**Knee-steered scooter building kit**

**Who and why**
- We supply gifts to a large scooter manufacturer, which packs one with each scooter sold. It reopens our price every year.
- Product: a pocket-size, unpowered building-block kit of its two-wheeled self-balancing scooter.
- It must be recognisable by its footboards, fenders, and a steering column reaching back to the rider's knees.

**Goals**
- 100,000 kits a year.
- USD 1.20 packed, ex works. Pieces that suit our other kits are preferred.
- White fenders, black wheels. Colour must not rub off.

**Use**
- Age 6 and up, indoors. Built and taken apart by hand without tools, no join needing over 50 N.
- Stands unaided on a level desk, on its two wheels alone.
- Rolls when pushed; turns on the spot.
- Column leans at least 10° each way and stays where it is left.
- Takes 8 N sideways anywhere on the handle, at the end of the lean.

**Limits**
- Built size: 100 mm wide, 50 mm long, 110 mm high.
- Mass: 50 g without packing.
- Toy safety to EN 71: no sharp edges; small-parts warning accepted.

**Must fit the building system that customers own**
- Pitch 8.0 mm; plates 3.2 mm high.
- Studs 4.8 mm across, 1.7 mm high.
- Pin holes 4.9 mm, counterbored 6.2 x 0.8 mm.
- Cross axles 4.8 mm across, arms 1.8 mm.

**Maker**
- A toy-brick moulder. Its moulds hold 0.01 mm on mating sizes, but have no slides that work inside a piece.
- No painting, printing or assembly labour.

# The design

## What the desk and the child ask

Three cases set the design.

- **Standing.** The column and fenders lie above the axle, so the model is top-heavy on two wheels.
- **A push on the handle.** The handle's tip ends up 64.5 mm above the lean pivot. 8 N there gives 8 x 64.5 = 516 N mm, which a small stop near the pivot must take.
- **Thumbs.** Every join must hold in play and still go together below 50 N.

## Standing on two wheels

I estimate the centre of mass at 29.6 mm above the floor and 0.85 mm behind the axle, because the column reaches back.

| Way to stand | Result |
|---|---|
| Smooth round wheels | The mass lies 10.8 mm above the axle, so the model rolls over |
| Ballast under the deck | 41 g x 10.8 / 12 mm below the axle = 37 g more; breaks the 50 g limit |
| Toothed wheels | Two teeth of each wheel make a small foot; chosen |

The wheel is 37.6 mm across with 36 teeth. Set down on two teeth, it touches 18.8 x sin 5° - 0.25 = 1.4 mm ahead of and behind the axle. That leaves (1.4 - 0.85) / 29.6, or 1° backward, and 4° forward. The backward margin is thin, because the column reaches back, and it stays open until the pieces are weighed. If it shrinks, the wheel needs coarser teeth: thirty would touch at 1.7 mm.

The body must not swing round the axle either. Its overhang asks 0.40 N x 0.85 mm = 0.34 N mm. Each wheel's journal has two small pads that press on the bearing with about 0.5 N: 2 x 0.5 x 0.2 x 2.5 = 0.5 N mm a wheel, 1.0 in all. At the floor that drag is 0.5 / 18.8 = 0.03 N, and climbing over a tooth adds 0.2 x 1.4 / 18.8 = 0.015 N. With some 0.2 N of weight on each wheel, they roll only where the desk's friction coefficient passes about 0.2. If they skid, the pads must press less.

## Two wheels that turn separately

One axle through both wheels would save a piece, but the wheels would turn as one and skid when the model turns on the spot. Each wheel therefore has its own stub, half cross axle and half round pin. The 4.7 mm pin runs in the 4.9 mm middle hole of a spacer beam. Its lip should hold with about 22 N and the wheel's hub with 20 N, so a pulled wheel should leave the stub behind, though 2 N between two estimates doesn't show it.

One spacer a side gives 87.8 mm over the wheels. A second would give 103.8 mm, over the limit.

## Holding the column down

The column's foot is a cross block on a pin that runs fore and aft. A link on each side of the foot lands on the inner footboard tile at 13.8° and ends the lean.

The contact lies 8.7 mm from the pivot, so a push on the handle's tip lifts the pivot with 516 / 8.7 = 59 N. A stud holds about 5 N, so a pivot standing on studs would need twelve. Instead two eyes flank the block, and each closes round a 71.4 mm cross axle that passes through both short sides of the frame. The spacers press on the ends of these axles, so the same two axles carry the wheels' bearings.

The block's neck is 6.6 mm wide. At full lean it just clears the tile's edge; at the full beam width of 7.4 mm it would strike.

A spring could centre the column, but the brief wants it to stay where it is left. A slit pin with friction ribs does that, at an estimated 48 N mm. The column weighs 5 g, so even with all its mass at the grip axle it asks only 0.05 N x 54 mm x sin 13.8° = 0.6 N mm.

## The reach to the knees

The column is a bent beam with two 24 mm arms at 53.13°. It puts the grip axle 19.2 mm behind the centre and 81.2 mm up. Arms one hole longer would make the model 49 mm long, with more mass behind the teeth. A straight column would balance better but would not reach back. Four thin links on a 23.8 mm axle form the handle.

## Bodywork from common pieces

One moulded shell could replace most of the plates, tiles and slopes. It would need a mould for this model alone, which the price and the yearly talks speak against. I build from system shapes:

- **Footboards:** a 2 x 5 plate on two stud pins, covered by two tiles and a grille.
- **Fenders:** a rail beam, two 1 x 5 plates and five curved slopes. Small plates under the outer edge tie the slopes in pairs, all but the middle one.

The 1 x 4 tiles have a 1.4 mm roof where the plates have 1.1, because the column lands on the inner two. With 8 N on the handle's tip, a 1.3 mm roof would see about 43 MPa, and ABS bears about 42. At 1.4 mm it sees 43 x (1.3 / 1.4)² = 37 MPa, and still clears the 1.7 mm studs by 0.1 mm.

## 63 pieces from 20 moulds

| Pieces | Count | Material | Process |
|---|---|---|---|
| Chassis frame | 1 | ABS | Injection mould, three core pins in a slide on each side |
| Rails, spacers, bent beam, thin links | 11 | ABS | Two-plate moulds |
| Cross block and pivot eyes | 3 | ABS | One mould with side slides, two colours |
| Wheels | 2 | ABS | Mould parted across the teeth |
| Plates | 10 | ABS | Two-plate moulds |
| Tiles, slopes | 14 | ABS | Polished two-plate moulds |
| Grilles | 2 | ABS | Mould with shut-off blades |
| Cross axles | 5 | Acetal | Two-plate moulds |
| Pins and wheel stubs | 15 | Acetal | Moulds with side cores |

ABS keeps its size and takes a gloss. Acetal goes where a piece must spring, slide or bend. Everything is moulded in its final colour, so nothing can rub off and no paint line is needed. Nothing is bought in, and there are no cables.

The moulds ask this of the shapes:

- **Frame.** A counterbore at the inner end of a level hole would need a slide inside the window. A flute 0.8 mm deep, running the full height of the window's wall, takes the lip of any pin that a customer adds, and the main core forms it.
- **Beams.** Holes lie along the draw. Pockets from both faces thin the solid parts between them.
- **Grips.** A stud is 4.825 mm in a 4.8 mm socket, and an axle arm 1.8 mm in a 1.78 mm slot. These fits exist only because the moulds hold 0.01 mm.

## Building it, and taking it apart

1. Put the eyes and the cross block on the long pin, and lower them into the frame's window.
2. Push the chassis axles through frame and eyes, then press on the spacers.
3. Add the corner pins, rails and stud pins.
4. Press on the footboards, tiles and grilles.
5. Build the column and join it to the foot with a link on each side.
6. Stack the fenders and press the edge plates up from below.
7. Snap in the stubs and press on the wheels.

It comes apart in reverse. The wheels, fenders and handle come off without touching the chassis.

## Check against the brief

| Target | Verdict |
|---|---|
| 100 x 50 x 110 mm | Met: 88 x 43 x 91 mm |
| 50 g | Met on estimate: 36 g by comparison with similar pieces, 41 g from volumes |
| Stands unaided | To be tested: only 1° of margin backward |
| Rolls, turns on the spot | Separate wheels; pad drag to be tested |
| Lean 10° each way | Met: 13.8° |
| Column stays where left | To be tested: 48 N mm estimated, 0.6 needed |
| 8 N anywhere on the handle | Not shown yet: the tile sees about 37 MPa with the push at the tip and 36 x (1.3 / 1.4)² = 31 at the grip axle, and ABS bears about 42. The margin is thin, so this is to be tested first; if the roof fails, it must rest on the stud below. The bending of footboard and chassis axles is still to be worked out |
| Joins under 50 N | To be tested: the highest estimate is a spacer or a foot link on two axles, 2 x 20 = 40 N |
| Fits the building system | Met at the listed sizes, but for studs of 4.825 and stud pins of 4.85 mm against 4.8; grip to be tested. The tubes under the footboards have a 4.5 mm bore, so that their walls fill, and take no stud inside. The buyer is to be asked about the studs and the bore; otherwise both go to 4.8 mm, with tighter sockets to keep the grip |
| Colours | Met: coloured resin throughout |
| EN 71 | To be tested: the frame and beams have rounded outer edges, but the lower edges of the plates and tiles, the wheels' teeth, the slopes and the cross blocks do not. Square moulded edges are usual on toy bricks; the test must show that none of these is sharp or carries flash, and any that is gets the beams' 0.15 mm radius. The pack must carry the small-parts warning |
| 100,000 a year | Suits moulding; press time for 6.3 million pieces a year not planned, and needed before release |
| USD 1.20 | Not costed: resin, press time, moulds and packing must be added up first. Common shapes, a shared mould for block and eyes, and no paint or assembly serve it |

The other weak spots are the 2 N between the stub's lip and the wheel's hub, and the 0.5 to 0.6 mm rims round the beams' counterbores. A stub that comes out first needs a steeper lip; rims that don't fill need wider beams.

design.py (build123d, millimetres) builds the pieces and their assembly, and ends with product, the parts list, where each made piece names the folder of its shop programs. Its other words: bodies: what moves as one, the first standing still; joins: how the copies of a body hold; joints: a tree, each at 0 in the pose drawn; holds_by: the pair that keeps a setting, or hand, or load; stops: copies that meet at the end of a range; rolls: how it runs on the floor; order: each copy with the way it comes from, and how far; show: about six seconds of the product at work; along: threaded on before the wire is fixed; yearly: how many are made in a year; spec: the ratings, loads, sizes and flows of such a product.

FILE: design.py
"""Building-block kit of a two-wheeled, knee-steered scooter: unpowered, moulded throughout, pressed together by hand."""

from math import atan2, cos, degrees, radians, sin, sqrt, tan

from build123d import *


# The building system
PITCH = 8.0
PLAY = 0.2  # a piece is this much shorter than the modules that it fills
MODULE = PITCH - PLAY
# Each fit grips by as much as its walls spring, so that a thumb seats and parts it. Mating sizes are held to 0.01, as in brick moulds
STUD_GRIP = 0.025  # about 5 N a stud
PIN_STUD_GRIP = 0.05  # a stud pin's hollow stud gives more: 5 to 7 N
CROSS_GRIP = 0.02  # on an axle's flanks, in a closed hole: 17 to 20 N, and 7 MPa in the wall
SLIT_GRIP = 0.03  # in the cross block's slit hole: about 18 N
RIB_GRIP = 0.08  # a slit pin's friction ribs
DRAFT = 0.6
EDGE = 0.15  # radius on outer edges

# Beams, with the system's pin hole
BEAM_W = 7.4
HOLE_D = 4.9
CBORE_D, CBORE_DEPTH = 6.2, 0.8  # leaves a low rim of 0.5 to 0.6, the thinnest section of a beam
LAND_D = BEAM_W  # the land round each hole, which the pockets leave
SLEEVE_D = 6.8  # round a hole that lies across the draw
RING_D = 7.0  # a sleeve or boss that stands free
RIM = 0.9  # wall of the small cored features
BEAM_RIM = 1.1  # beside a beam's cored pockets
POCKET_DEPTH = 3.0
RAIL_HOLES, SPACER_HOLES, ARM_HOLES = 5, 3, 4
BEND = degrees(atan2(4, 3))  # a 3-4-5 triangle
CROOK_R = 0.5  # inside the bend
LINK_T = MODULE / 2
LINK_RIM, LINK_RECESS, LINK_POCKET_DEPTH = 0.7, 0.2, 1.4

# The system's cross axle and cross hole
AXLE_D, AXLE_ARM, AXLE_FILLET, AXLE_LEAD = 4.8, 1.8, 0.3, 0.4
CROSS_HOLE_D = 5.0  # clears the arms' tips
SHORT_AXLE, LONG_AXLE, CHASSIS_AXLE = 2, 3, 9  # modules

# Pins
PIN_D, PIN_BORE = 4.8, 3.0
COLLAR_D = 5.8  # clears its counterbore
COLLAR_FLAT = HOLE_D / 2  # from the axis: a flat for the gate, whose scar then clears the counterbore
END_PLAY = 0.1  # between a counterbore's floor and a collar
COLLAR_REACH = PLAY / 2 + CBORE_DEPTH - END_PLAY
LIP_D, LIP_W, LIP_ROOT, LIP_LEAD = 5.5, 4.6, 4.65, 0.35  # a barb of 0.3
LIP_L = CBORE_DEPTH
LIP_RAMP = 45  # degrees from the axis, so that the pin pulls out again
SLIT_W, SLIT_L = 1.0, 6.6  # the slit lets the lip spring through its hole
RELIEF_W, RELIEF_L = 1.8, 5.2  # the slit widens behind the lip: a pin goes in and out with about 13 N
RIB_W, RIB_L = 0.8, 4.6  # friction ribs

# Wheel stub
STUB_D = HOLE_D - 0.2  # the journal, in the system's pin hole
STUB_RAMP = 60  # its lip holds with 22 N, more than the wheel's hub, so that the wheel comes off alone
# A pad on each leg drags in the hole with 0.5 N mm a wheel: the body's overhang asks 0.35 of both, and the wheels still roll
PAD_D, PAD_L = HOLE_D + 0.09, 0.8

# Plates, tiles and slopes, with the system's stud and socket
PLATE_H = 3.2
SOCKET, SOCKET_DEPTH = 4.8, 2.1
WALL, SOCKET_RIB = 1.2, 1.2  # a rib on the wall grips each stud
STUD_D, STUD_H, STUD_LEAD = SOCKET + STUD_GRIP, 1.7, 0.3
TUBE_D, POST_D = PITCH * sqrt(2) - SOCKET, PITCH - SOCKET
TUBE_BORE = 4.5  # the system has 4.8, whose wall would not fill
DIMPLE_D, DIMPLE_DRAFT = 2.4, 5.0  # cores each stud from below
TILE_GROOVE = 0.25
TILE_SOCKET_DEPTH = 1.8  # a thicker roof, for the column's stop; clears the studs by 0.1
GRILLE_L, GRILLE_W, GRILLE_PITCH = 12.6, 1.5, 3.1
SLOPE_H, SLOPE_NOSE, SLOPE_FLAT = 2 * PLATE_H, 1.4, 4.0

# Chassis frame
FRAME_X, FRAME_Y = 7, 5  # modules
SIDE_X, SIDE_Y = (FRAME_X - 1) * PITCH / 2, (FRAME_Y - 1) * PITCH / 2  # centre lines of the four sides
LONG_SIDE_HOLES = (-2 * PITCH, 0, 2 * PITCH)
SHORT_SIDE_HOLES = (-PITCH, 0, PITCH)
WELL_L, WELL_W, WELL_DEPTH = 8.6, 4.4, 2.8  # pockets above and below the level holes

# Cross block
CHEEK_T = 1.6
NECK_W, NECK_TOP, SHOULDER_Z = 6.6, 3.5, 5.0
BLOCK_SLIT, BLOCK_WEB = 1.0, 1.4

# Wheel: a double-bevel gear of module 1. It meshes with nothing, and its flanks are arcs, not involutes
TEETH, WHEEL_D = 36, 37.6
TOOTH_DEPTH, TOOTH_TIP, TOOTH_FLANK, TOOTH_BASE = 2.6, 0.5, 1.5, 2.1  # depth, and widths at tip, half depth and base
TOOTH_RUN = ((1.5, WHEEL_D / 2), (1.8, 18.5), (3.1, 18.1), (MODULE / 2, 17.2))  # the tip's radius at each distance from the mid-plane
ROOT_R, FACE_R, RIM_R = 16.5, 15.4, 14.6
HUB_W, HUB_POCKET_L, HUB_POCKET_W = 7.2, 6.2, 1.0
BOSS_D = 7.2  # round bosses
BOSS_W, BOSS_R, SHOULDER_R = 3.8, 1.4, 2.4  # cross-shaped bosses
SPOKE_W, SPOKE_T = 1.3, 2.0  # on the diagonals
STAY_W, STAY_T = 1.2, 4.0  # from each boss to the rim
WHEEL_TURN = {-1: 45.0, 1: 25.0}  # left and right; two teeth of each are on the floor

# Places
AXIS_Z = WHEEL_D / 2
DECK_Z = AXIS_Z + MODULE / 2
PIVOT_Z = AXIS_Z + PITCH
RAIL_TOP = PIVOT_Z + MODULE / 2
SLOPE_Z = RAIL_TOP + 2 * PLATE_H
SPACER_X, WHEEL_X = SIDE_X + PITCH, SIDE_X + 2 * PITCH
BOARD_X = 1.5 * PITCH
EYE_Y = PITCH  # the pivot eyes, and the chassis axles under them
EDGE_PLATE_Y = 1.5 * PITCH  # each ties two slopes; the middle slope has none
FOOT_Z = PIVOT_Z + PITCH
BEAM_Z = FOOT_Z + PITCH
ARM_L = (ARM_HOLES - 1) * PITCH
GRIP_Y, GRIP_Z = ARM_L * sin(radians(BEND)), BEAM_Z + ARM_L * (1 + cos(radians(BEND)))
LINK_X = 0.75 * PITCH
LEAN = 13.8  # until a foot link lands on the inner tile
SIDES = (-1, 1)
ON_BASE = (Align.CENTER, Align.CENTER, Align.MIN)


def span(modules):
    return modules * PITCH - PLAY


def row(count):
    """Centres of so many modules, about zero."""
    return [(k - (count - 1) / 2) * PITCH for k in range(count)]


def cross(plane, across, arm):
    """The section of a cross axle or hole, with every corner rounded."""
    with BuildSketch(plane) as section:
        Rectangle(2 * across, arm)
        Rectangle(arm, 2 * across)
        Circle(across / 2, mode=Mode.INTERSECT)
        fillet(section.vertices().filter_by(lambda v: min(abs(v.X), abs(v.Y)) > arm / 4), AXLE_FILLET)
    return section.sketch


def cross_core(grip=CROSS_GRIP):
    """The room of the system's cross hole along z: it grips the flanks in the middle, and eases toward each mouth as a lead-in."""
    with BuildPart() as core:
        for height in (-PITCH / 2, 0, PITCH / 2):
            ease = 2 * abs(height) * sin(radians(DRAFT))
            add(cross(Plane.XY.offset(height), CROSS_HOLE_D + ease, AXLE_ARM - grip + ease))
        loft(ruled=True)
    return core.part


def pin_core():
    """The room of the system's pin hole along z: narrowest in the middle, with a counterbore at each end."""
    with BuildPart() as core:
        with BuildSketch():
            Circle(HOLE_D / 2)
        extrude(amount=MODULE / 2, both=True, taper=-DRAFT)
        for side in SIDES:
            with BuildSketch(Plane.XY.offset(side * (MODULE / 2 - CBORE_DEPTH))):
                Circle(CBORE_D / 2)
            extrude(amount=side * 2 * CBORE_DEPTH, taper=-DRAFT)
    return core.part


def round_faces(builder):
    """Rounds the edges of the top and bottom faces."""
    levels = builder.edges().group_by(Axis.Z)
    fillet(levels[0] + levels[-1], EDGE)


def beam_outline(plane, corners, width):
    with BuildSketch(plane) as outline:
        with BuildLine():
            Polyline(*corners)
            offset(amount=width / 2)
        make_face()
        for bend in corners[1:-1]:
            fillet(outline.vertices().sort_by_distance((*bend, 0))[2], CROOK_R)
    return outline.sketch


def beam_pockets(corners, holes, thickness=MODULE, depth=POCKET_DEPTH):
    """Cores a beam between its holes, from both faces."""
    for side in SIDES:
        with BuildSketch(Plane.XY.offset(side * thickness / 2)) as pockets:
            add(beam_outline(Plane.XY, corners, BEAM_W - 2 * BEAM_RIM))
            with Locations(*holes):
                Circle(LAND_D / 2, mode=Mode.SUBTRACT)
            fillet(pockets.vertices().filter_by(lambda v: min((Vector(v) - Vector(h)).length for h in holes) < LAND_D / 2 + 0.01), EDGE)
        extrude(pockets.sketch, amount=-side * depth, taper=DRAFT, mode=Mode.SUBTRACT)


def straight_beam(count, cross_ends=False):
    holes = [(0, y) for y in row(count)]
    ends = [holes[0], holes[-1]]
    with BuildPart() as beam:
        extrude(beam_outline(Plane.XY.offset(-MODULE / 2), ends, BEAM_W), amount=MODULE, taper=DRAFT)
        round_faces(beam)
        beam_pockets(ends, holes)
        with Locations(*holes[1:-1]):
            add(pin_core(), mode=Mode.SUBTRACT)
        with Locations(*ends):
            add(cross_core() if cross_ends else pin_core(), mode=Mode.SUBTRACT)
    return beam.part


def make_rail_beam():
    return straight_beam(RAIL_HOLES)


def make_spacer_beam():
    """Its middle hole is the wheel's bearing, and a cross hole at each end grips a chassis axle"""
    return straight_beam(SPACER_HOLES, cross_ends=True)


BENT_HOLES = [(0, k * PITCH) for k in range(ARM_HOLES)] + [
    (k * PITCH * sin(radians(BEND)), ARM_L + k * PITCH * cos(radians(BEND))) for k in range(1, ARM_HOLES)
]
BENT_CORNERS = BENT_HOLES[:: ARM_HOLES - 1]


def make_bent_beam():
    with BuildPart() as beam:
        extrude(beam_outline(Plane.XY.offset(-MODULE / 2), BENT_CORNERS, BEAM_W), amount=MODULE, taper=DRAFT)
        round_faces(beam)
        beam_pockets(BENT_CORNERS, BENT_HOLES)
        with Locations(*BENT_HOLES[1:-1]):
            add(pin_core(), mode=Mode.SUBTRACT)
        # A cross hole at each end, square to its arm
        with Locations(BENT_HOLES[0], Location(BENT_HOLES[-1], -BEND)):
            add(cross_core(), mode=Mode.SUBTRACT)
    return beam.part


LINK_HOLES = [(0, 0), (0, PITCH)]


def make_thin_link():
    with BuildPart() as link:
        extrude(beam_outline(Plane.XY.offset(-LINK_T / 2), LINK_HOLES, BEAM_W), amount=LINK_T, taper=DRAFT)
        round_faces(link)
        beam_pockets(LINK_HOLES, LINK_HOLES, LINK_T, LINK_POCKET_DEPTH)
        for side in SIDES:
            face = beam_outline(Plane.XY.offset(side * LINK_T / 2), LINK_HOLES, BEAM_W - 2 * LINK_RIM)
            extrude(face, amount=LINK_RECESS, dir=(0, 0, -side), mode=Mode.SUBTRACT)
        with Locations(*LINK_HOLES):
            add(cross_core(), mode=Mode.SUBTRACT)
    return link.part


def window_outline(plane, more=0.0):
    """The frame's opening. A flute behind each level hole takes the pin's lip and needs no inner slide"""
    inner_x, inner_y = SIDE_X - MODULE / 2 + more, SIDE_Y - MODULE / 2 + more
    with BuildSketch(plane) as window:
        Rectangle(2 * inner_x, 2 * inner_y)
        with Locations(*[(x, 0) for x in LONG_SIDE_HOLES]):
            Rectangle(CBORE_D + 2 * more, 2 * (inner_y + CBORE_DEPTH))
        with Locations(*[(0, y) for y in SHORT_SIDE_HOLES]):
            Rectangle(2 * (inner_x + CBORE_DEPTH), CBORE_D + 2 * more)
    return window.sketch


def level_core():
    """The room of a level pin hole along z, counterbored at its outer end only."""
    with BuildPart() as core:
        Cylinder(HOLE_D / 2, MODULE)
        with Locations((0, 0, MODULE / 2)):
            Cylinder(CBORE_D / 2, 2 * CBORE_DEPTH)
    return core.part


LONG_SIDE_PLACES = {side: [Location((x, side * SIDE_Y, 0), (-90 * side, 0, 0)) for x in LONG_SIDE_HOLES] for side in SIDES}
SHORT_SIDE_PLACES = {side: [Location((side * SIDE_X, y, 0), (0, 90 * side, 0)) for y in SHORT_SIDE_HOLES] for side in SIDES}
LEVEL_HOLES = [place for side in SIDES for place in LONG_SIDE_PLACES[side] + SHORT_SIDE_PLACES[side]]


def frame_wells(face):
    """Pockets in the top (1) or bottom (-1) face, which leave a sleeve round each level hole."""
    with BuildPart() as wells:
        with BuildSketch(Plane.XY.offset(face * MODULE / 2)):
            with Locations(*[(x, side * SIDE_Y) for x in LONG_SIDE_HOLES for side in SIDES]):
                RectangleRounded(WELL_L, WELL_W, 2 * EDGE)
            with Locations(*[(side * SIDE_X, 0) for side in SIDES]):
                RectangleRounded(WELL_W, 2 * PITCH + WELL_L, 2 * EDGE)
        extrude(amount=-face * WELL_DEPTH)
        with Locations(*LEVEL_HOLES):
            Cylinder(SLEEVE_D / 2, MODULE, mode=Mode.SUBTRACT)
    return wells.part


def make_chassis_frame():
    with BuildPart() as frame:
        with BuildSketch(Plane.XY.offset(-MODULE / 2)):
            RectangleRounded(span(FRAME_X), span(FRAME_Y), MODULE / 2)
        extrude(amount=MODULE, taper=DRAFT)
        round_faces(frame)
        extrude(window_outline(Plane.XY.offset(-MODULE / 2)), amount=MODULE, taper=DRAFT, mode=Mode.SUBTRACT)
        for face in SIDES:
            add(frame_wells(face), mode=Mode.SUBTRACT)
        with Locations(*LEVEL_HOLES):
            add(level_core(), mode=Mode.SUBTRACT)
        # Upright holes between the level ones and in the corners
        with GridLocations(2 * PITCH, 2 * SIDE_Y, 4, 2):
            add(pin_core(), mode=Mode.SUBTRACT)
    return frame.part


def prong(modules=1, shank=PIN_D, ramp=LIP_RAMP, ribbed=True):
    """One end of a pin, from the middle of its collar up z: collar, shank, friction ribs, snap lip and slits."""
    tip = modules * PITCH - PLAY / 2
    middles = [(k + 0.5) * PITCH for k in range(modules)]
    with BuildPart() as end:
        Cylinder(COLLAR_D / 2, COLLAR_REACH, align=ON_BASE)
        Cylinder(shank / 2, tip - LIP_L, align=ON_BASE)
        for height, across, wide in (
            (tip - LIP_L, LIP_ROOT, LIP_W),
            (tip - LIP_L + (LIP_D - LIP_ROOT) / 2 / tan(radians(ramp)), LIP_D, LIP_W),
            (tip, LIP_D - 2 * LIP_LEAD, LIP_W - LIP_LEAD),
        ):
            with BuildSketch(Plane.XY.offset(height)):
                SlotOverall(across, wide)
        loft(ruled=True)
        for middle in middles if ribbed else ():
            with BuildSketch(Plane.XY.offset(middle)):
                for angle in (45, -45):
                    Rectangle(COLLAR_D, RIB_W, rotation=angle)
                Circle((HOLE_D + RIB_GRIP) / 2, mode=Mode.INTERSECT)
            extrude(amount=RIB_L / 2, both=True)
        with BuildSketch(Plane.XZ):
            with Locations((0, tip)):
                Rectangle(SLIT_W, SLIT_L)
            with Locations((0, tip - SLIT_L + RELIEF_L / 2), *[(0, middle) for middle in middles[:-1]]):
                SlotOverall(RELIEF_L, RELIEF_W, rotation=90)
        extrude(amount=COLLAR_D / 2, both=True, mode=Mode.SUBTRACT)
    return end.part


def gate_flat():
    """Flattens a friction pin's collar on +x, where it is gated."""
    with Locations((COLLAR_FLAT, 0, 0)):
        Box(COLLAR_D, COLLAR_D, 2 * COLLAR_REACH, align=(Align.MIN, Align.CENTER, Align.CENTER), mode=Mode.SUBTRACT)


def bore(mouth, floor):
    """The room of a pin's bore along z, which narrows from its mouth by the draft."""
    with BuildPart() as room:
        with BuildSketch(Plane(origin=(0, 0, mouth), z_dir=(0, 0, floor - mouth))):
            Circle(PIN_BORE / 2)
        extrude(amount=abs(floor - mouth), taper=DRAFT)
    return room.part


DOWN = (0, 180, 0)
PRONG_L = PITCH - PLAY / 2
# Mouth and floor of each core in a pin
FRICTION_PIN_BORES = [(PRONG_L, 0), (-PRONG_L, 0)]
LONG_PIN_BORES = [(PRONG_L + PITCH, PITCH / 2), (-PRONG_L, PITCH / 2)]
STUD_PIN_BORES = [(-PRONG_L, STUD_H - PLAY / 2)]
STUB_BORES = [(-PRONG_L, -RIM)]


def make_friction_pin():
    with BuildPart() as pin:
        add(prong())
        add(prong(), rotation=DOWN)
        gate_flat()
        add([bore(*ends) for ends in FRICTION_PIN_BORES], mode=Mode.SUBTRACT)
    return pin.part


def make_long_pin():
    with BuildPart() as pin:
        add(prong(2))
        add(prong(), rotation=DOWN)
        gate_flat()
        add([bore(*ends) for ends in LONG_PIN_BORES], mode=Mode.SUBTRACT)
    return pin.part


def make_stud_pin():
    """A pin with a hollow stud for a head"""
    with BuildPart() as pin:
        add(prong(), rotation=DOWN)
        split(bisect_by=Plane.XY.offset(-PLAY / 2), keep=Keep.BOTTOM)
        with Locations((0, 0, -PLAY / 2)):
            Cylinder((SOCKET + PIN_STUD_GRIP) / 2, STUD_H, align=ON_BASE)
        chamfer(pin.edges().group_by(Axis.Z)[-1], STUD_LEAD)
        add([bore(*ends) for ends in STUD_PIN_BORES], mode=Mode.SUBTRACT)
    return pin.part


def cross_shaft(start, end, leads):
    """A length of cross axle along z, with a lead-in at the ends that are named."""
    with BuildPart() as shaft:
        with Locations((0, 0, start)):
            Cylinder(AXLE_D / 2 + AXLE_LEAD, end - start, align=ON_BASE)
        rims = shaft.edges().filter_by(GeomType.CIRCLE).sort_by(Axis.Z)
        chamfer([rims[k] for k in leads], 2 * AXLE_LEAD)
        extrude(cross(Plane.XY.offset(start), AXLE_D, AXLE_ARM), amount=end - start, mode=Mode.INTERSECT)
    return shaft.part


def make_short_axle():
    return cross_shaft(-span(SHORT_AXLE) / 2, span(SHORT_AXLE) / 2, (0, -1))


def make_long_axle():
    return cross_shaft(-span(LONG_AXLE) / 2, span(LONG_AXLE) / 2, (0, -1))


def make_chassis_axle():
    """Runs from spacer to spacer, through both short sides of the frame and the foot of a pivot eye"""
    reach = span(CHASSIS_AXLE) / 2 - PLAY  # its ends, gate scar and all, stay clear of the wheels
    return cross_shaft(-reach, reach, (0, -1))


def make_wheel_stub():
    """Half cross axle, half pin: the pin is the wheel's journal."""
    with BuildPart() as stub:
        add(prong(shank=STUB_D, ramp=STUB_RAMP, ribbed=False), rotation=DOWN)
        # Drag pads
        with BuildSketch(Plane.XY.offset(LIP_L + END_PLAY - PRONG_L)):
            Rectangle(COLLAR_D, RIB_W)
            Circle(PAD_D / 2, mode=Mode.INTERSECT)
            Circle(PIN_BORE / 2 + PLAY, mode=Mode.SUBTRACT)
        extrude(amount=PAD_L)
        Cylinder(COLLAR_D / 2, PLAY / 2, align=ON_BASE)
        add(cross_shaft(PLAY / 2, PRONG_L, (-1,)))
        add([bore(*ends) for ends in STUB_BORES], mode=Mode.SUBTRACT)
    return stub.part


def make_cross_block():
    """A pin hole along y and, one module above it, a cross hole along x. In black and upside down it is a pivot eye"""
    between = MODULE - 2 * CHEEK_T
    axle_plane = Plane.YZ.shift_origin((0, 0, PITCH))
    with BuildPart() as block:
        with BuildSketch(Plane.XZ) as front:
            side = [(NECK_W / 2, 0), (NECK_W / 2, NECK_TOP), (BEAM_W / 2, SHOULDER_Z), (BEAM_W / 2, 2 * PITCH)]
            Polygon(*side, *[(-x, z) for x, z in side[::-1]], align=None)
            Circle(BEAM_W / 2)
            fillet(front.vertices().filter_by_position(Axis.Y, PLAY, PITCH), CROOK_R)
        extrude(amount=MODULE / 2, both=True, taper=DRAFT)
        with BuildSketch(Plane.YZ):
            with Locations((0, PITCH)):
                Circle(BEAM_W / 2)
            Polygon((-MODULE / 2, -PITCH), (MODULE / 2, -PITCH), (MODULE / 2, PITCH / 2), (BEAM_W / 2, PITCH), (-BEAM_W / 2, PITCH), (-MODULE / 2, PITCH / 2), align=None)
        extrude(amount=PITCH, both=True, mode=Mode.INTERSECT)
        with BuildSketch(axle_plane):
            Circle(RING_D / 2)
        extrude(amount=MODULE / 2, both=True)
        # Between the cheeks: a slimmer barrel, a pocket under it, and a slit that lets the cross hole spring
        with BuildSketch(Plane.YZ):
            Rectangle(2 * PITCH, 2 * PITCH, align=(Align.CENTER, Align.MIN))
            with Locations((0, PITCH)):
                Circle(SLEEVE_D / 2, mode=Mode.SUBTRACT)
            Rectangle(BLOCK_WEB, 2 * PITCH, mode=Mode.SUBTRACT)
        extrude(amount=between / 2, both=True, mode=Mode.SUBTRACT)
        with BuildSketch(Plane.XZ):
            Circle(RING_D / 2)
        extrude(amount=MODULE / 2, both=True, taper=DRAFT)
        with Locations((0, 0, PITCH)):
            Box(between, 2 * PITCH, BLOCK_SLIT, mode=Mode.SUBTRACT)
        with Locations(axle_plane):
            add(cross_core(SLIT_GRIP), mode=Mode.SUBTRACT)
        add(pin_core(), rotation=(90, 0, 0), mode=Mode.SUBTRACT)
    return block.part


def tooth():
    """One tooth on +x: straight in the middle and bevelled toward both faces."""
    with BuildPart() as one:
        for height, tip in [(-z, r) for z, r in TOOTH_RUN[::-1]] + list(TOOTH_RUN):
            flank = [(tip, TOOTH_TIP / 2), (tip - TOOTH_DEPTH / 2, TOOTH_FLANK / 2), (tip - TOOTH_DEPTH, TOOTH_BASE / 2)]
            other = [(x, -y) for x, y in flank]
            with BuildSketch(Plane.XY.offset(height)):
                with BuildLine():
                    ThreePointArc(*flank)
                    Line(flank[-1], other[-1])
                    ThreePointArc(*other[::-1])
                    Line(other[0], flank[0])
                make_face()
        loft(ruled=True)
    return one.part


def make_wheel():
    half, straight = MODULE / 2, TOOTH_RUN[0][0]
    round_holes = [(side * PITCH, 0) for side in SIDES]
    cross_holes = [(0, side * PITCH) for side in SIDES]
    sleeve = HUB_W / 2 - RIM - HUB_POCKET_W
    with BuildPart() as wheel:
        # Toothed rim
        with BuildSketch(Plane.XZ):
            Polygon((0, -half), (FACE_R, -half), (ROOT_R, -straight), (ROOT_R, straight), (FACE_R, half), (0, half), align=None)
        revolve(axis=Axis.Z)
        with PolarLocations(0, TEETH):
            add(tooth())
        with BuildSketch():
            Circle(RIM_R)
        extrude(amount=half, both=True, taper=-DRAFT, mode=Mode.SUBTRACT)
        # Hub, with two round and two cross-shaped bosses
        for long, wide, corner in (
            (HUB_W, 2 * (PITCH + AXLE_D / 2), SHOULDER_R),
            (2 * PITCH, HUB_W, SHOULDER_R),
            (BOSS_W, 2 * PITCH + BEAM_W, BOSS_R),
        ):
            with BuildSketch():
                RectangleRounded(long, wide, corner)
            extrude(amount=half, both=True, taper=DRAFT)
        with BuildSketch():
            with Locations(*round_holes):
                Circle(BOSS_D / 2)
        extrude(amount=half, both=True, taper=DRAFT)
        for side in SIDES:
            with BuildSketch(Plane.XY.offset(side * half)) as pockets:
                Rectangle(HUB_W - 2 * RIM, 2 * HUB_POCKET_L)
                Rectangle(PITCH + RIM, HUB_W - 2 * RIM)
                Rectangle(2 * sleeve, 2 * PITCH, mode=Mode.SUBTRACT)
                Rectangle(2 * PITCH, 2 * sleeve, mode=Mode.SUBTRACT)
            extrude(amount=-side * POCKET_DEPTH, mode=Mode.SUBTRACT)
        # Spokes and stays, set back from the faces
        for start, wide, thick, angle in ((HUB_W / sqrt(2) - RIM, SPOKE_W, SPOKE_T, 45), (PITCH + CBORE_D / 2, STAY_W, STAY_T, 0)):
            with PolarLocations(start, 4, angle):
                Box(FACE_R - start, wide, thick, align=(Align.MIN, Align.CENTER, Align.CENTER))
        with Locations(*round_holes):
            add(pin_core(), mode=Mode.SUBTRACT)
        with Locations((0, 0), *cross_holes):
            add(cross_core(), mode=Mode.SUBTRACT)
    return wheel.part


def sockets(plane, across, along):
    """The hollow underside for so many studs, which ribs on its walls grip, and its posts or tubes"""
    with BuildSketch(plane) as hollow:
        RectangleRounded(span(across) - 2 * WALL, span(along) - 2 * WALL, 2 * EDGE)
        with GridLocations(PITCH, PITCH, across, along):
            Rectangle(PITCH, SOCKET_RIB, mode=Mode.SUBTRACT)
            Rectangle(SOCKET_RIB, PITCH, mode=Mode.SUBTRACT)
        Rectangle((across - 1) * PITCH + SOCKET, (along - 1) * PITCH + SOCKET)
        for y in row(along - 1):
            with Locations((0, y)):
                if across > 1:
                    Circle(TUBE_D / 2, mode=Mode.SUBTRACT)
                    Circle(TUBE_BORE / 2)
                else:
                    Circle(POST_D / 2, mode=Mode.SUBTRACT)
    return hollow.sketch


def hollow_slab(across, along, groove=0.0, depth=SOCKET_DEPTH):
    """The body of a plate or tile."""
    with BuildPart() as slab:
        with BuildSketch(Plane.XY.offset(groove)):
            RectangleRounded(span(across), span(along), 2 * EDGE)
        extrude(amount=PLATE_H - groove, taper=DRAFT)
        fillet(slab.edges().group_by(Axis.Z)[-1], EDGE)
        if groove:
            Box(span(across) - 2 * groove, span(along) - 2 * groove, groove, align=ON_BASE)
        extrude(sockets(Plane.XY, across, along), amount=depth, mode=Mode.SUBTRACT)
    return slab.part


def plate(across, along):
    with BuildPart() as piece:
        add(hollow_slab(across, along))
        with BuildSketch(Plane.XY.offset(PLATE_H)):
            with GridLocations(PITCH, PITCH, across, along):
                Circle(STUD_D / 2)
        extrude(amount=STUD_H)
        fillet(piece.edges().group_by(Axis.Z)[-1], STUD_LEAD)
        with BuildSketch(Plane.XY.offset(SOCKET_DEPTH)):
            with GridLocations(PITCH, PITCH, across, along):
                Circle(DIMPLE_D / 2)
        extrude(amount=STUD_H, taper=DIMPLE_DRAFT, mode=Mode.SUBTRACT)
    return piece.part


def make_plate_2x5():
    """A footboard: it bridges the window, on a stud pin in each long side of the frame."""
    return plate(2, 5)


def make_plate_1x2():
    return plate(1, 2)


def make_plate_1x5():
    return plate(1, 5)


def make_tile_1x4():
    return hollow_slab(1, 4, TILE_GROOVE, TILE_SOCKET_DEPTH)


def make_grille_tile():
    with BuildPart() as tile:
        add(hollow_slab(1, 2, TILE_GROOVE))
        with BuildSketch(Plane.XY.offset(SOCKET_DEPTH)):
            with GridLocations(GRILLE_PITCH, 0, 2, 1):
                RectangleRounded(GRILLE_W, GRILLE_L, 2 * EDGE)
        extrude(amount=PLATE_H, mode=Mode.SUBTRACT)
    return tile.part


SLOPE_STEP, SLOPE_HEEL = MODULE / 2, PITCH + MODULE / 2
SLOPE_CREST = SLOPE_HEEL - SLOPE_FLAT
SLOPE_LEAN = PLATE_H * sin(radians(DRAFT))
SLOPE_SOCKETS = [(0, 0, 0), (PITCH, 0, PLATE_H)]


def slope_coring():
    """The room under the curve, above the lower socket"""
    with BuildPart() as room:
        with BuildSketch(Plane.XZ):
            with Locations((SLOPE_CREST, SLOPE_NOSE)):
                Ellipse(SLOPE_CREST + MODULE / 2 - WALL, SLOPE_H - SLOPE_NOSE - WALL)
            with Locations((0, SOCKET_DEPTH)):
                Rectangle(SOCKET - 2 * PLAY, SLOPE_H, align=(Align.CENTER, Align.MIN), mode=Mode.INTERSECT)
        extrude(amount=SOCKET / 2 - PLAY, both=True)
    return room.part


def make_curved_slope():
    """Its low end stands on a stud at the origin; under its high end, on +x, the underside steps up by one plate."""
    nose, crest, heel, lean = -MODULE / 2, SLOPE_CREST, SLOPE_HEEL, SLOPE_LEAN
    with BuildPart() as slope:
        with BuildSketch(Plane.XZ):
            with BuildLine():
                EllipticalCenterArc((crest, SLOPE_NOSE), crest - nose, SLOPE_H - SLOPE_NOSE, start_angle=90, arc_size=90)
                Polyline((nose, SLOPE_NOSE), (nose, 0), (SLOPE_STEP - lean, 0), (SLOPE_STEP, PLATE_H), (heel, PLATE_H), (heel - lean, SLOPE_H), (crest, SLOPE_H))
            make_face()
        extrude(amount=MODULE / 2, both=True)
        with BuildSketch():
            Rectangle(4 * PITCH, MODULE)
        extrude(amount=SLOPE_H + PLAY, taper=DRAFT, mode=Mode.INTERSECT)
        # A socket at each level
        for level in SLOPE_SOCKETS:
            extrude(sockets(Plane(level), 1, 1), amount=SOCKET_DEPTH, mode=Mode.SUBTRACT)
        add(slope_coring(), mode=Mode.SUBTRACT)
    return slope.part


def outward(side):
    """Turns a piece's z to point out of that side of the scooter."""
    return Rot(0, 90 * side, 0)


def sideways(x, y, z, turn=0.0):
    """Stands a beam, link or axle with its holes along x."""
    return Pos(x, y, z) * Rot(turn, 0, 0) * Plane.YZ.location


if __name__ == "__main__":
    frame, rail, spacer = make_chassis_frame(), make_rail_beam(), make_spacer_beam()
    friction_pin, long_pin, stud_pin = make_friction_pin(), make_long_pin(), make_stud_pin()
    wheel, stub = make_wheel(), make_wheel_stub()
    block, beam, link = make_cross_block(), make_bent_beam(), make_thin_link()
    short_axle, long_axle, chassis_axle = make_short_axle(), make_long_axle(), make_chassis_axle()
    plate_2x5, plate_1x2, plate_1x5 = make_plate_2x5(), make_plate_1x2(), make_plate_1x5()
    tile, grille, slope = make_tile_1x4(), make_grille_tile(), make_curved_slope()

    assembly = Compound(children=[
        Pos(0, 0, AXIS_Z) * frame,  # Chassis frame-1
        *[sideways(0, t * EYE_Y, AXIS_Z) * chassis_axle for t in SIDES],  # Chassis axle
        *[Pos(s * SPACER_X, 0, AXIS_Z) * outward(s) * spacer for s in SIDES],  # Spacer beam
        *[Pos(s * SIDE_X, t * SIDE_Y, AXIS_Z + PITCH / 2) * friction_pin for s in SIDES for t in SIDES],  # Friction pin
        *[Pos(s * SIDE_X, 0, PIVOT_Z) * rail for s in SIDES],  # Rail beam
        *[Pos(s * PITCH, t * SIDE_Y, AXIS_Z + PITCH / 2) * stud_pin for s in SIDES for t in SIDES],  # Stud pin
        *[Pos(s * SIDE_X, t * PITCH, PIVOT_Z + PITCH / 2) * stud_pin for s in SIDES for t in SIDES],  # Stud pin
        *[Pos(s * BOARD_X, 0, DECK_Z) * plate_2x5 for s in SIDES],  # Plate 2x5
        *[Pos(s * BOARD_X + x, -PITCH / 2, DECK_Z + PLATE_H) * tile for s in SIDES for x in row(2)],  # Tile 1x4
        *[Pos(s * BOARD_X, SIDE_Y, DECK_Z + PLATE_H) * Rot(0, 0, 90) * grille for s in SIDES],  # Grille tile
        *[Pos(s * SIDE_X, 0, RAIL_TOP + k * PLATE_H) * plate_1x5 for s in SIDES for k in range(2)],  # Plate 1x5
        *[Pos(s * SIDE_X, y, SLOPE_Z) * Rot(0, 0, 90 - 90 * s) * slope for s in SIDES for y in row(RAIL_HOLES)],  # Curved slope
        *[Pos(s * SPACER_X, t * EDGE_PLATE_Y, SLOPE_Z) * plate_1x2 for s in SIDES for t in SIDES],  # Plate 1x2
        *[Pos(0, t * EYE_Y, PIVOT_Z) * Rot(*DOWN) * block for t in SIDES],  # Pivot eye
        Pos(0, PITCH / 2, PIVOT_Z) * Rot(90, 0, 0) * long_pin,  # Long pin-1
        Pos(0, 0, PIVOT_Z) * block,  # Cross block-1
        *[sideways(0, 0, z) * short_axle for z in (FOOT_Z, BEAM_Z)],  # Short axle
        *[sideways(s * LINK_X, 0, FOOT_Z) * link for s in SIDES],  # Thin link
        sideways(0, 0, BEAM_Z) * beam,  # Bent beam-1
        sideways(0, GRIP_Y, GRIP_Z, 90 - BEND) * long_axle,  # Long axle-1
        *[sideways(s * (LINK_X + k * PITCH / 2), GRIP_Y, GRIP_Z, 90 - BEND) * link for s in SIDES for k in range(2)],  # Thin link
        *[sideways(s * (WHEEL_X - PITCH / 2), 0, AXIS_Z, WHEEL_TURN[s]) * Rot(0, 90 - 90 * s, 0) * stub for s in SIDES],  # Wheel stub
        *[sideways(s * WHEEL_X, 0, AXIS_Z, WHEEL_TURN[s]) * Rot(0, 90 - 90 * s, 0) * wheel for s in SIDES],  # Wheel
    ])


def copies(name, *numbers):
    return [f"{name}-{n}" for n in numbers]


def moulded(name, material, finish, mould=None):
    return name, {"folder": (mould or name).lower().replace(" ", "_"), "material": material, "finish": finish}


def put(names, way, travel=12):
    return {"put": names, "from": list(way), "travel": travel}


WHITE, BLACK, GREY, BLUE = "#f2f2f2 plastic", "#1b1b1b plastic", "#a0a3a8 plastic", "#4a5f9e plastic"
POM = "acetal (POM)"
UP, BELOW, LEFT, RIGHT, FRONT, REAR = (0, 0, 1), (0, 0, -1), (-1, 0, 0), (1, 0, 0), (0, -1, 0), (0, 1, 0)


def side_joins(n):
    """Snaps and press fits of the left (1) or right (2) half."""
    first, second = 2 * n - 1, 2 * n
    slopes = copies("Curved slope", *range(5 * n - 4, 5 * n + 1))
    snaps = [
        *[(pin, other) for pin in copies("Friction pin", first, second) for other in ("Chassis frame-1", f"Rail beam-{n}")],
        *[(pin, "Chassis frame-1") for pin in copies("Stud pin", first, second)],
        *[(pin, f"Rail beam-{n}") for pin in copies("Stud pin", 4 + first, 4 + second)],
        ("Long pin-1", f"Pivot eye-{n}"),
    ]
    presses = [
        # The two chassis axles pass through the frame, and the spacers on their ends shut it in
        *[(axle, f"Spacer beam-{n}") for axle in copies("Chassis axle", 1, 2)],
        (f"Chassis axle-{n}", f"Pivot eye-{n}"),
        *[(pin, f"Plate 2x5-{n}") for pin in copies("Stud pin", first, second)],
        *[(f"Plate 2x5-{n}", tile) for tile in (*copies("Tile 1x4", first, second), f"Grille tile-{n}")],
        *[(pin, f"Plate 1x5-{first}") for pin in copies("Stud pin", 4 + first, 4 + second)],
        (f"Plate 1x5-{first}", f"Plate 1x5-{second}"),
        *[(f"Plate 1x5-{second}", slope) for slope in slopes],
        *[(f"Plate 1x2-{first}", slope) for slope in slopes[:2]],
        *[(f"Plate 1x2-{second}", slope) for slope in slopes[-2:]],
        *[(axle, f"Thin link-{n}") for axle in copies("Short axle", 1, 2)],
        *[("Long axle-1", link) for link in copies("Thin link", 2 + first, 2 + second)],
        (f"Wheel stub-{n}", f"Wheel-{n}"),
    ]
    return [[*pair, "snap"] for pair in snaps] + [[*pair, "press"] for pair in presses]


product = {
    "name": "Building-block model of a self-balancing scooter",
    "yearly": 100000,
    "pieces": dict([
        *[moulded(name, "ABS", BLACK) for name in ("Chassis frame", "Thin link", "Wheel", "Tile 1x4")],
        moulded("Pivot eye", "ABS", BLACK, "Cross block"),
        *[moulded(name, "ABS", WHITE) for name in ("Rail beam", "Spacer beam", "Bent beam", "Cross block", "Plate 2x5", "Plate 1x2", "Plate 1x5", "Curved slope")],
        moulded("Grille tile", "ABS", GREY),
        *[moulded(name, POM, GREY) for name in ("Wheel stub", "Stud pin", "Short axle", "Long axle", "Chassis axle")],
        moulded("Friction pin", POM, BLACK),
        moulded("Long pin", POM, BLUE),
    ]),
    "bodies": {
        "chassis": ["Chassis frame-1"],
        "left wheel": ["Wheel-1", "Wheel stub-1"],
        "right wheel": ["Wheel-2", "Wheel stub-2"],
        "column": ["Cross block-1", "Bent beam-1", "Long axle-1", *copies("Short axle", 1, 2), *copies("Thin link", *range(1, 7))],
    },
    # All joins part by hand, as a kit's must. A snapped pin also grips by its friction ribs
    "joins": [
        *side_joins(1),
        *side_joins(2),
        # Each stub snaps through its spacer and is captive there, but turns: it is the wheel's hinge, not a rigid join
        ["Wheel stub-1", "Spacer beam-1", "snap"],
        ["Wheel stub-2", "Spacer beam-2", "snap"],
        ["Short axle-1", "Cross block-1", "press"],
        ["Short axle-2", "Bent beam-1", "press"],
        ["Long axle-1", "Bent beam-1", "press"],
    ],
    "joints": [
        {"name": "left wheel", "type": "hinge", "on": "chassis", "moves": "left wheel", "at": [-SPACER_X, 0, AXIS_Z], "axis": RIGHT,
         "holds_by": ["Wheel stub-1", "Spacer beam-1"]},
        {"name": "right wheel", "type": "hinge", "on": "chassis", "moves": "right wheel", "at": [SPACER_X, 0, AXIS_Z], "axis": RIGHT,
         "holds_by": ["Wheel stub-2", "Spacer beam-2"]},
        {"name": "lean", "type": "hinge", "on": "chassis", "moves": "column", "at": [0, 0, PIVOT_Z], "axis": REAR, "range": [-LEAN, LEAN],
         "holds_by": ["Long pin-1", "Cross block-1"]},
    ],
    # The eyes are shut round the chassis axles, so a push against a stop can't lift the column out
    "stops": [
        {"joint": "lean", "at": -LEAN, "between": ["Thin link-1", "Tile 1x4-2"]},
        {"joint": "lean", "at": LEAN, "between": ["Thin link-2", "Tile 1x4-3"]},
    ],
    # It is pushed by hand, and has no drive, supply, board or cable. Set down, it stands on two teeth of each wheel
    "rolls": {"along": FRONT, "wheels": [["left wheel", "Wheel-1"], ["right wheel", "Wheel-2"]]},
    "order": [
        {"put": ["Chassis frame-1"]},
        {"group": "pivot", "steps": [
            {"put": ["Long pin-1"]},
            put(["Pivot eye-2"], REAR),
            put(["Cross block-1"], FRONT, 20),
            put(["Pivot eye-1"], FRONT),
        ]},
        put(["@pivot"], UP),
        put(["Chassis axle-1"], LEFT, span(CHASSIS_AXLE)),
        put(["Chassis axle-2"], LEFT, span(CHASSIS_AXLE)),
        put(["Spacer beam-1"], LEFT),
        put(["Spacer beam-2"], RIGHT),
        put(copies("Friction pin", 1, 2, 3, 4), UP),
        put(copies("Rail beam", 1, 2), UP),
        put(copies("Stud pin", *range(1, 9)), UP),
        put(copies("Plate 2x5", 1, 2), UP, 30),
        put(copies("Tile 1x4", 1, 3), UP, 30),
        put(copies("Tile 1x4", 2, 4), UP, 30),
        put(copies("Grille tile", 1, 2), UP, 30),
        put(["Short axle-1"], RIGHT, 14),
        put(["Thin link-1"], LEFT, 6),
        {"group": "column", "steps": [
            {"put": ["Bent beam-1"]},
            put(["Short axle-2", "Long axle-1"], RIGHT, 20),
            put(["Thin link-3"], LEFT),
            put(["Thin link-4"], LEFT),
            put(["Thin link-5"], RIGHT),
            put(["Thin link-6"], RIGHT),
        ]},
        put(["@column"], RIGHT, 14),
        put(["Thin link-2"], RIGHT, 6),
        put(copies("Plate 1x5", 1, 3), UP),
        put(copies("Plate 1x5", 2, 4), UP),
        put(copies("Curved slope", 1, 3, 5, 6, 8, 10), UP),
        put(copies("Curved slope", 2, 4, 7, 9), UP),
        put(copies("Plate 1x2", 1, 2, 3, 4), BELOW, 6),
        put(["Wheel stub-1"], LEFT),
        put(["Wheel stub-2"], RIGHT),
        put(["Wheel-1"], LEFT),
        put(["Wheel-2"], RIGHT),
    ],
    "show": [
        {"move": {"roll": 60}, "seconds": 1.5},
        {"move": {"lean": LEAN, "roll": 90}, "seconds": 1},
        {"move": {"lean": -LEAN, "roll": 120}, "seconds": 1.2},
        {"move": {"lean": 0}, "seconds": 0.6},
        {"move": {"roll": 0}, "seconds": 2},
    ],
    "spec": {"size": [88, 43, 91], "grams": 36},
}
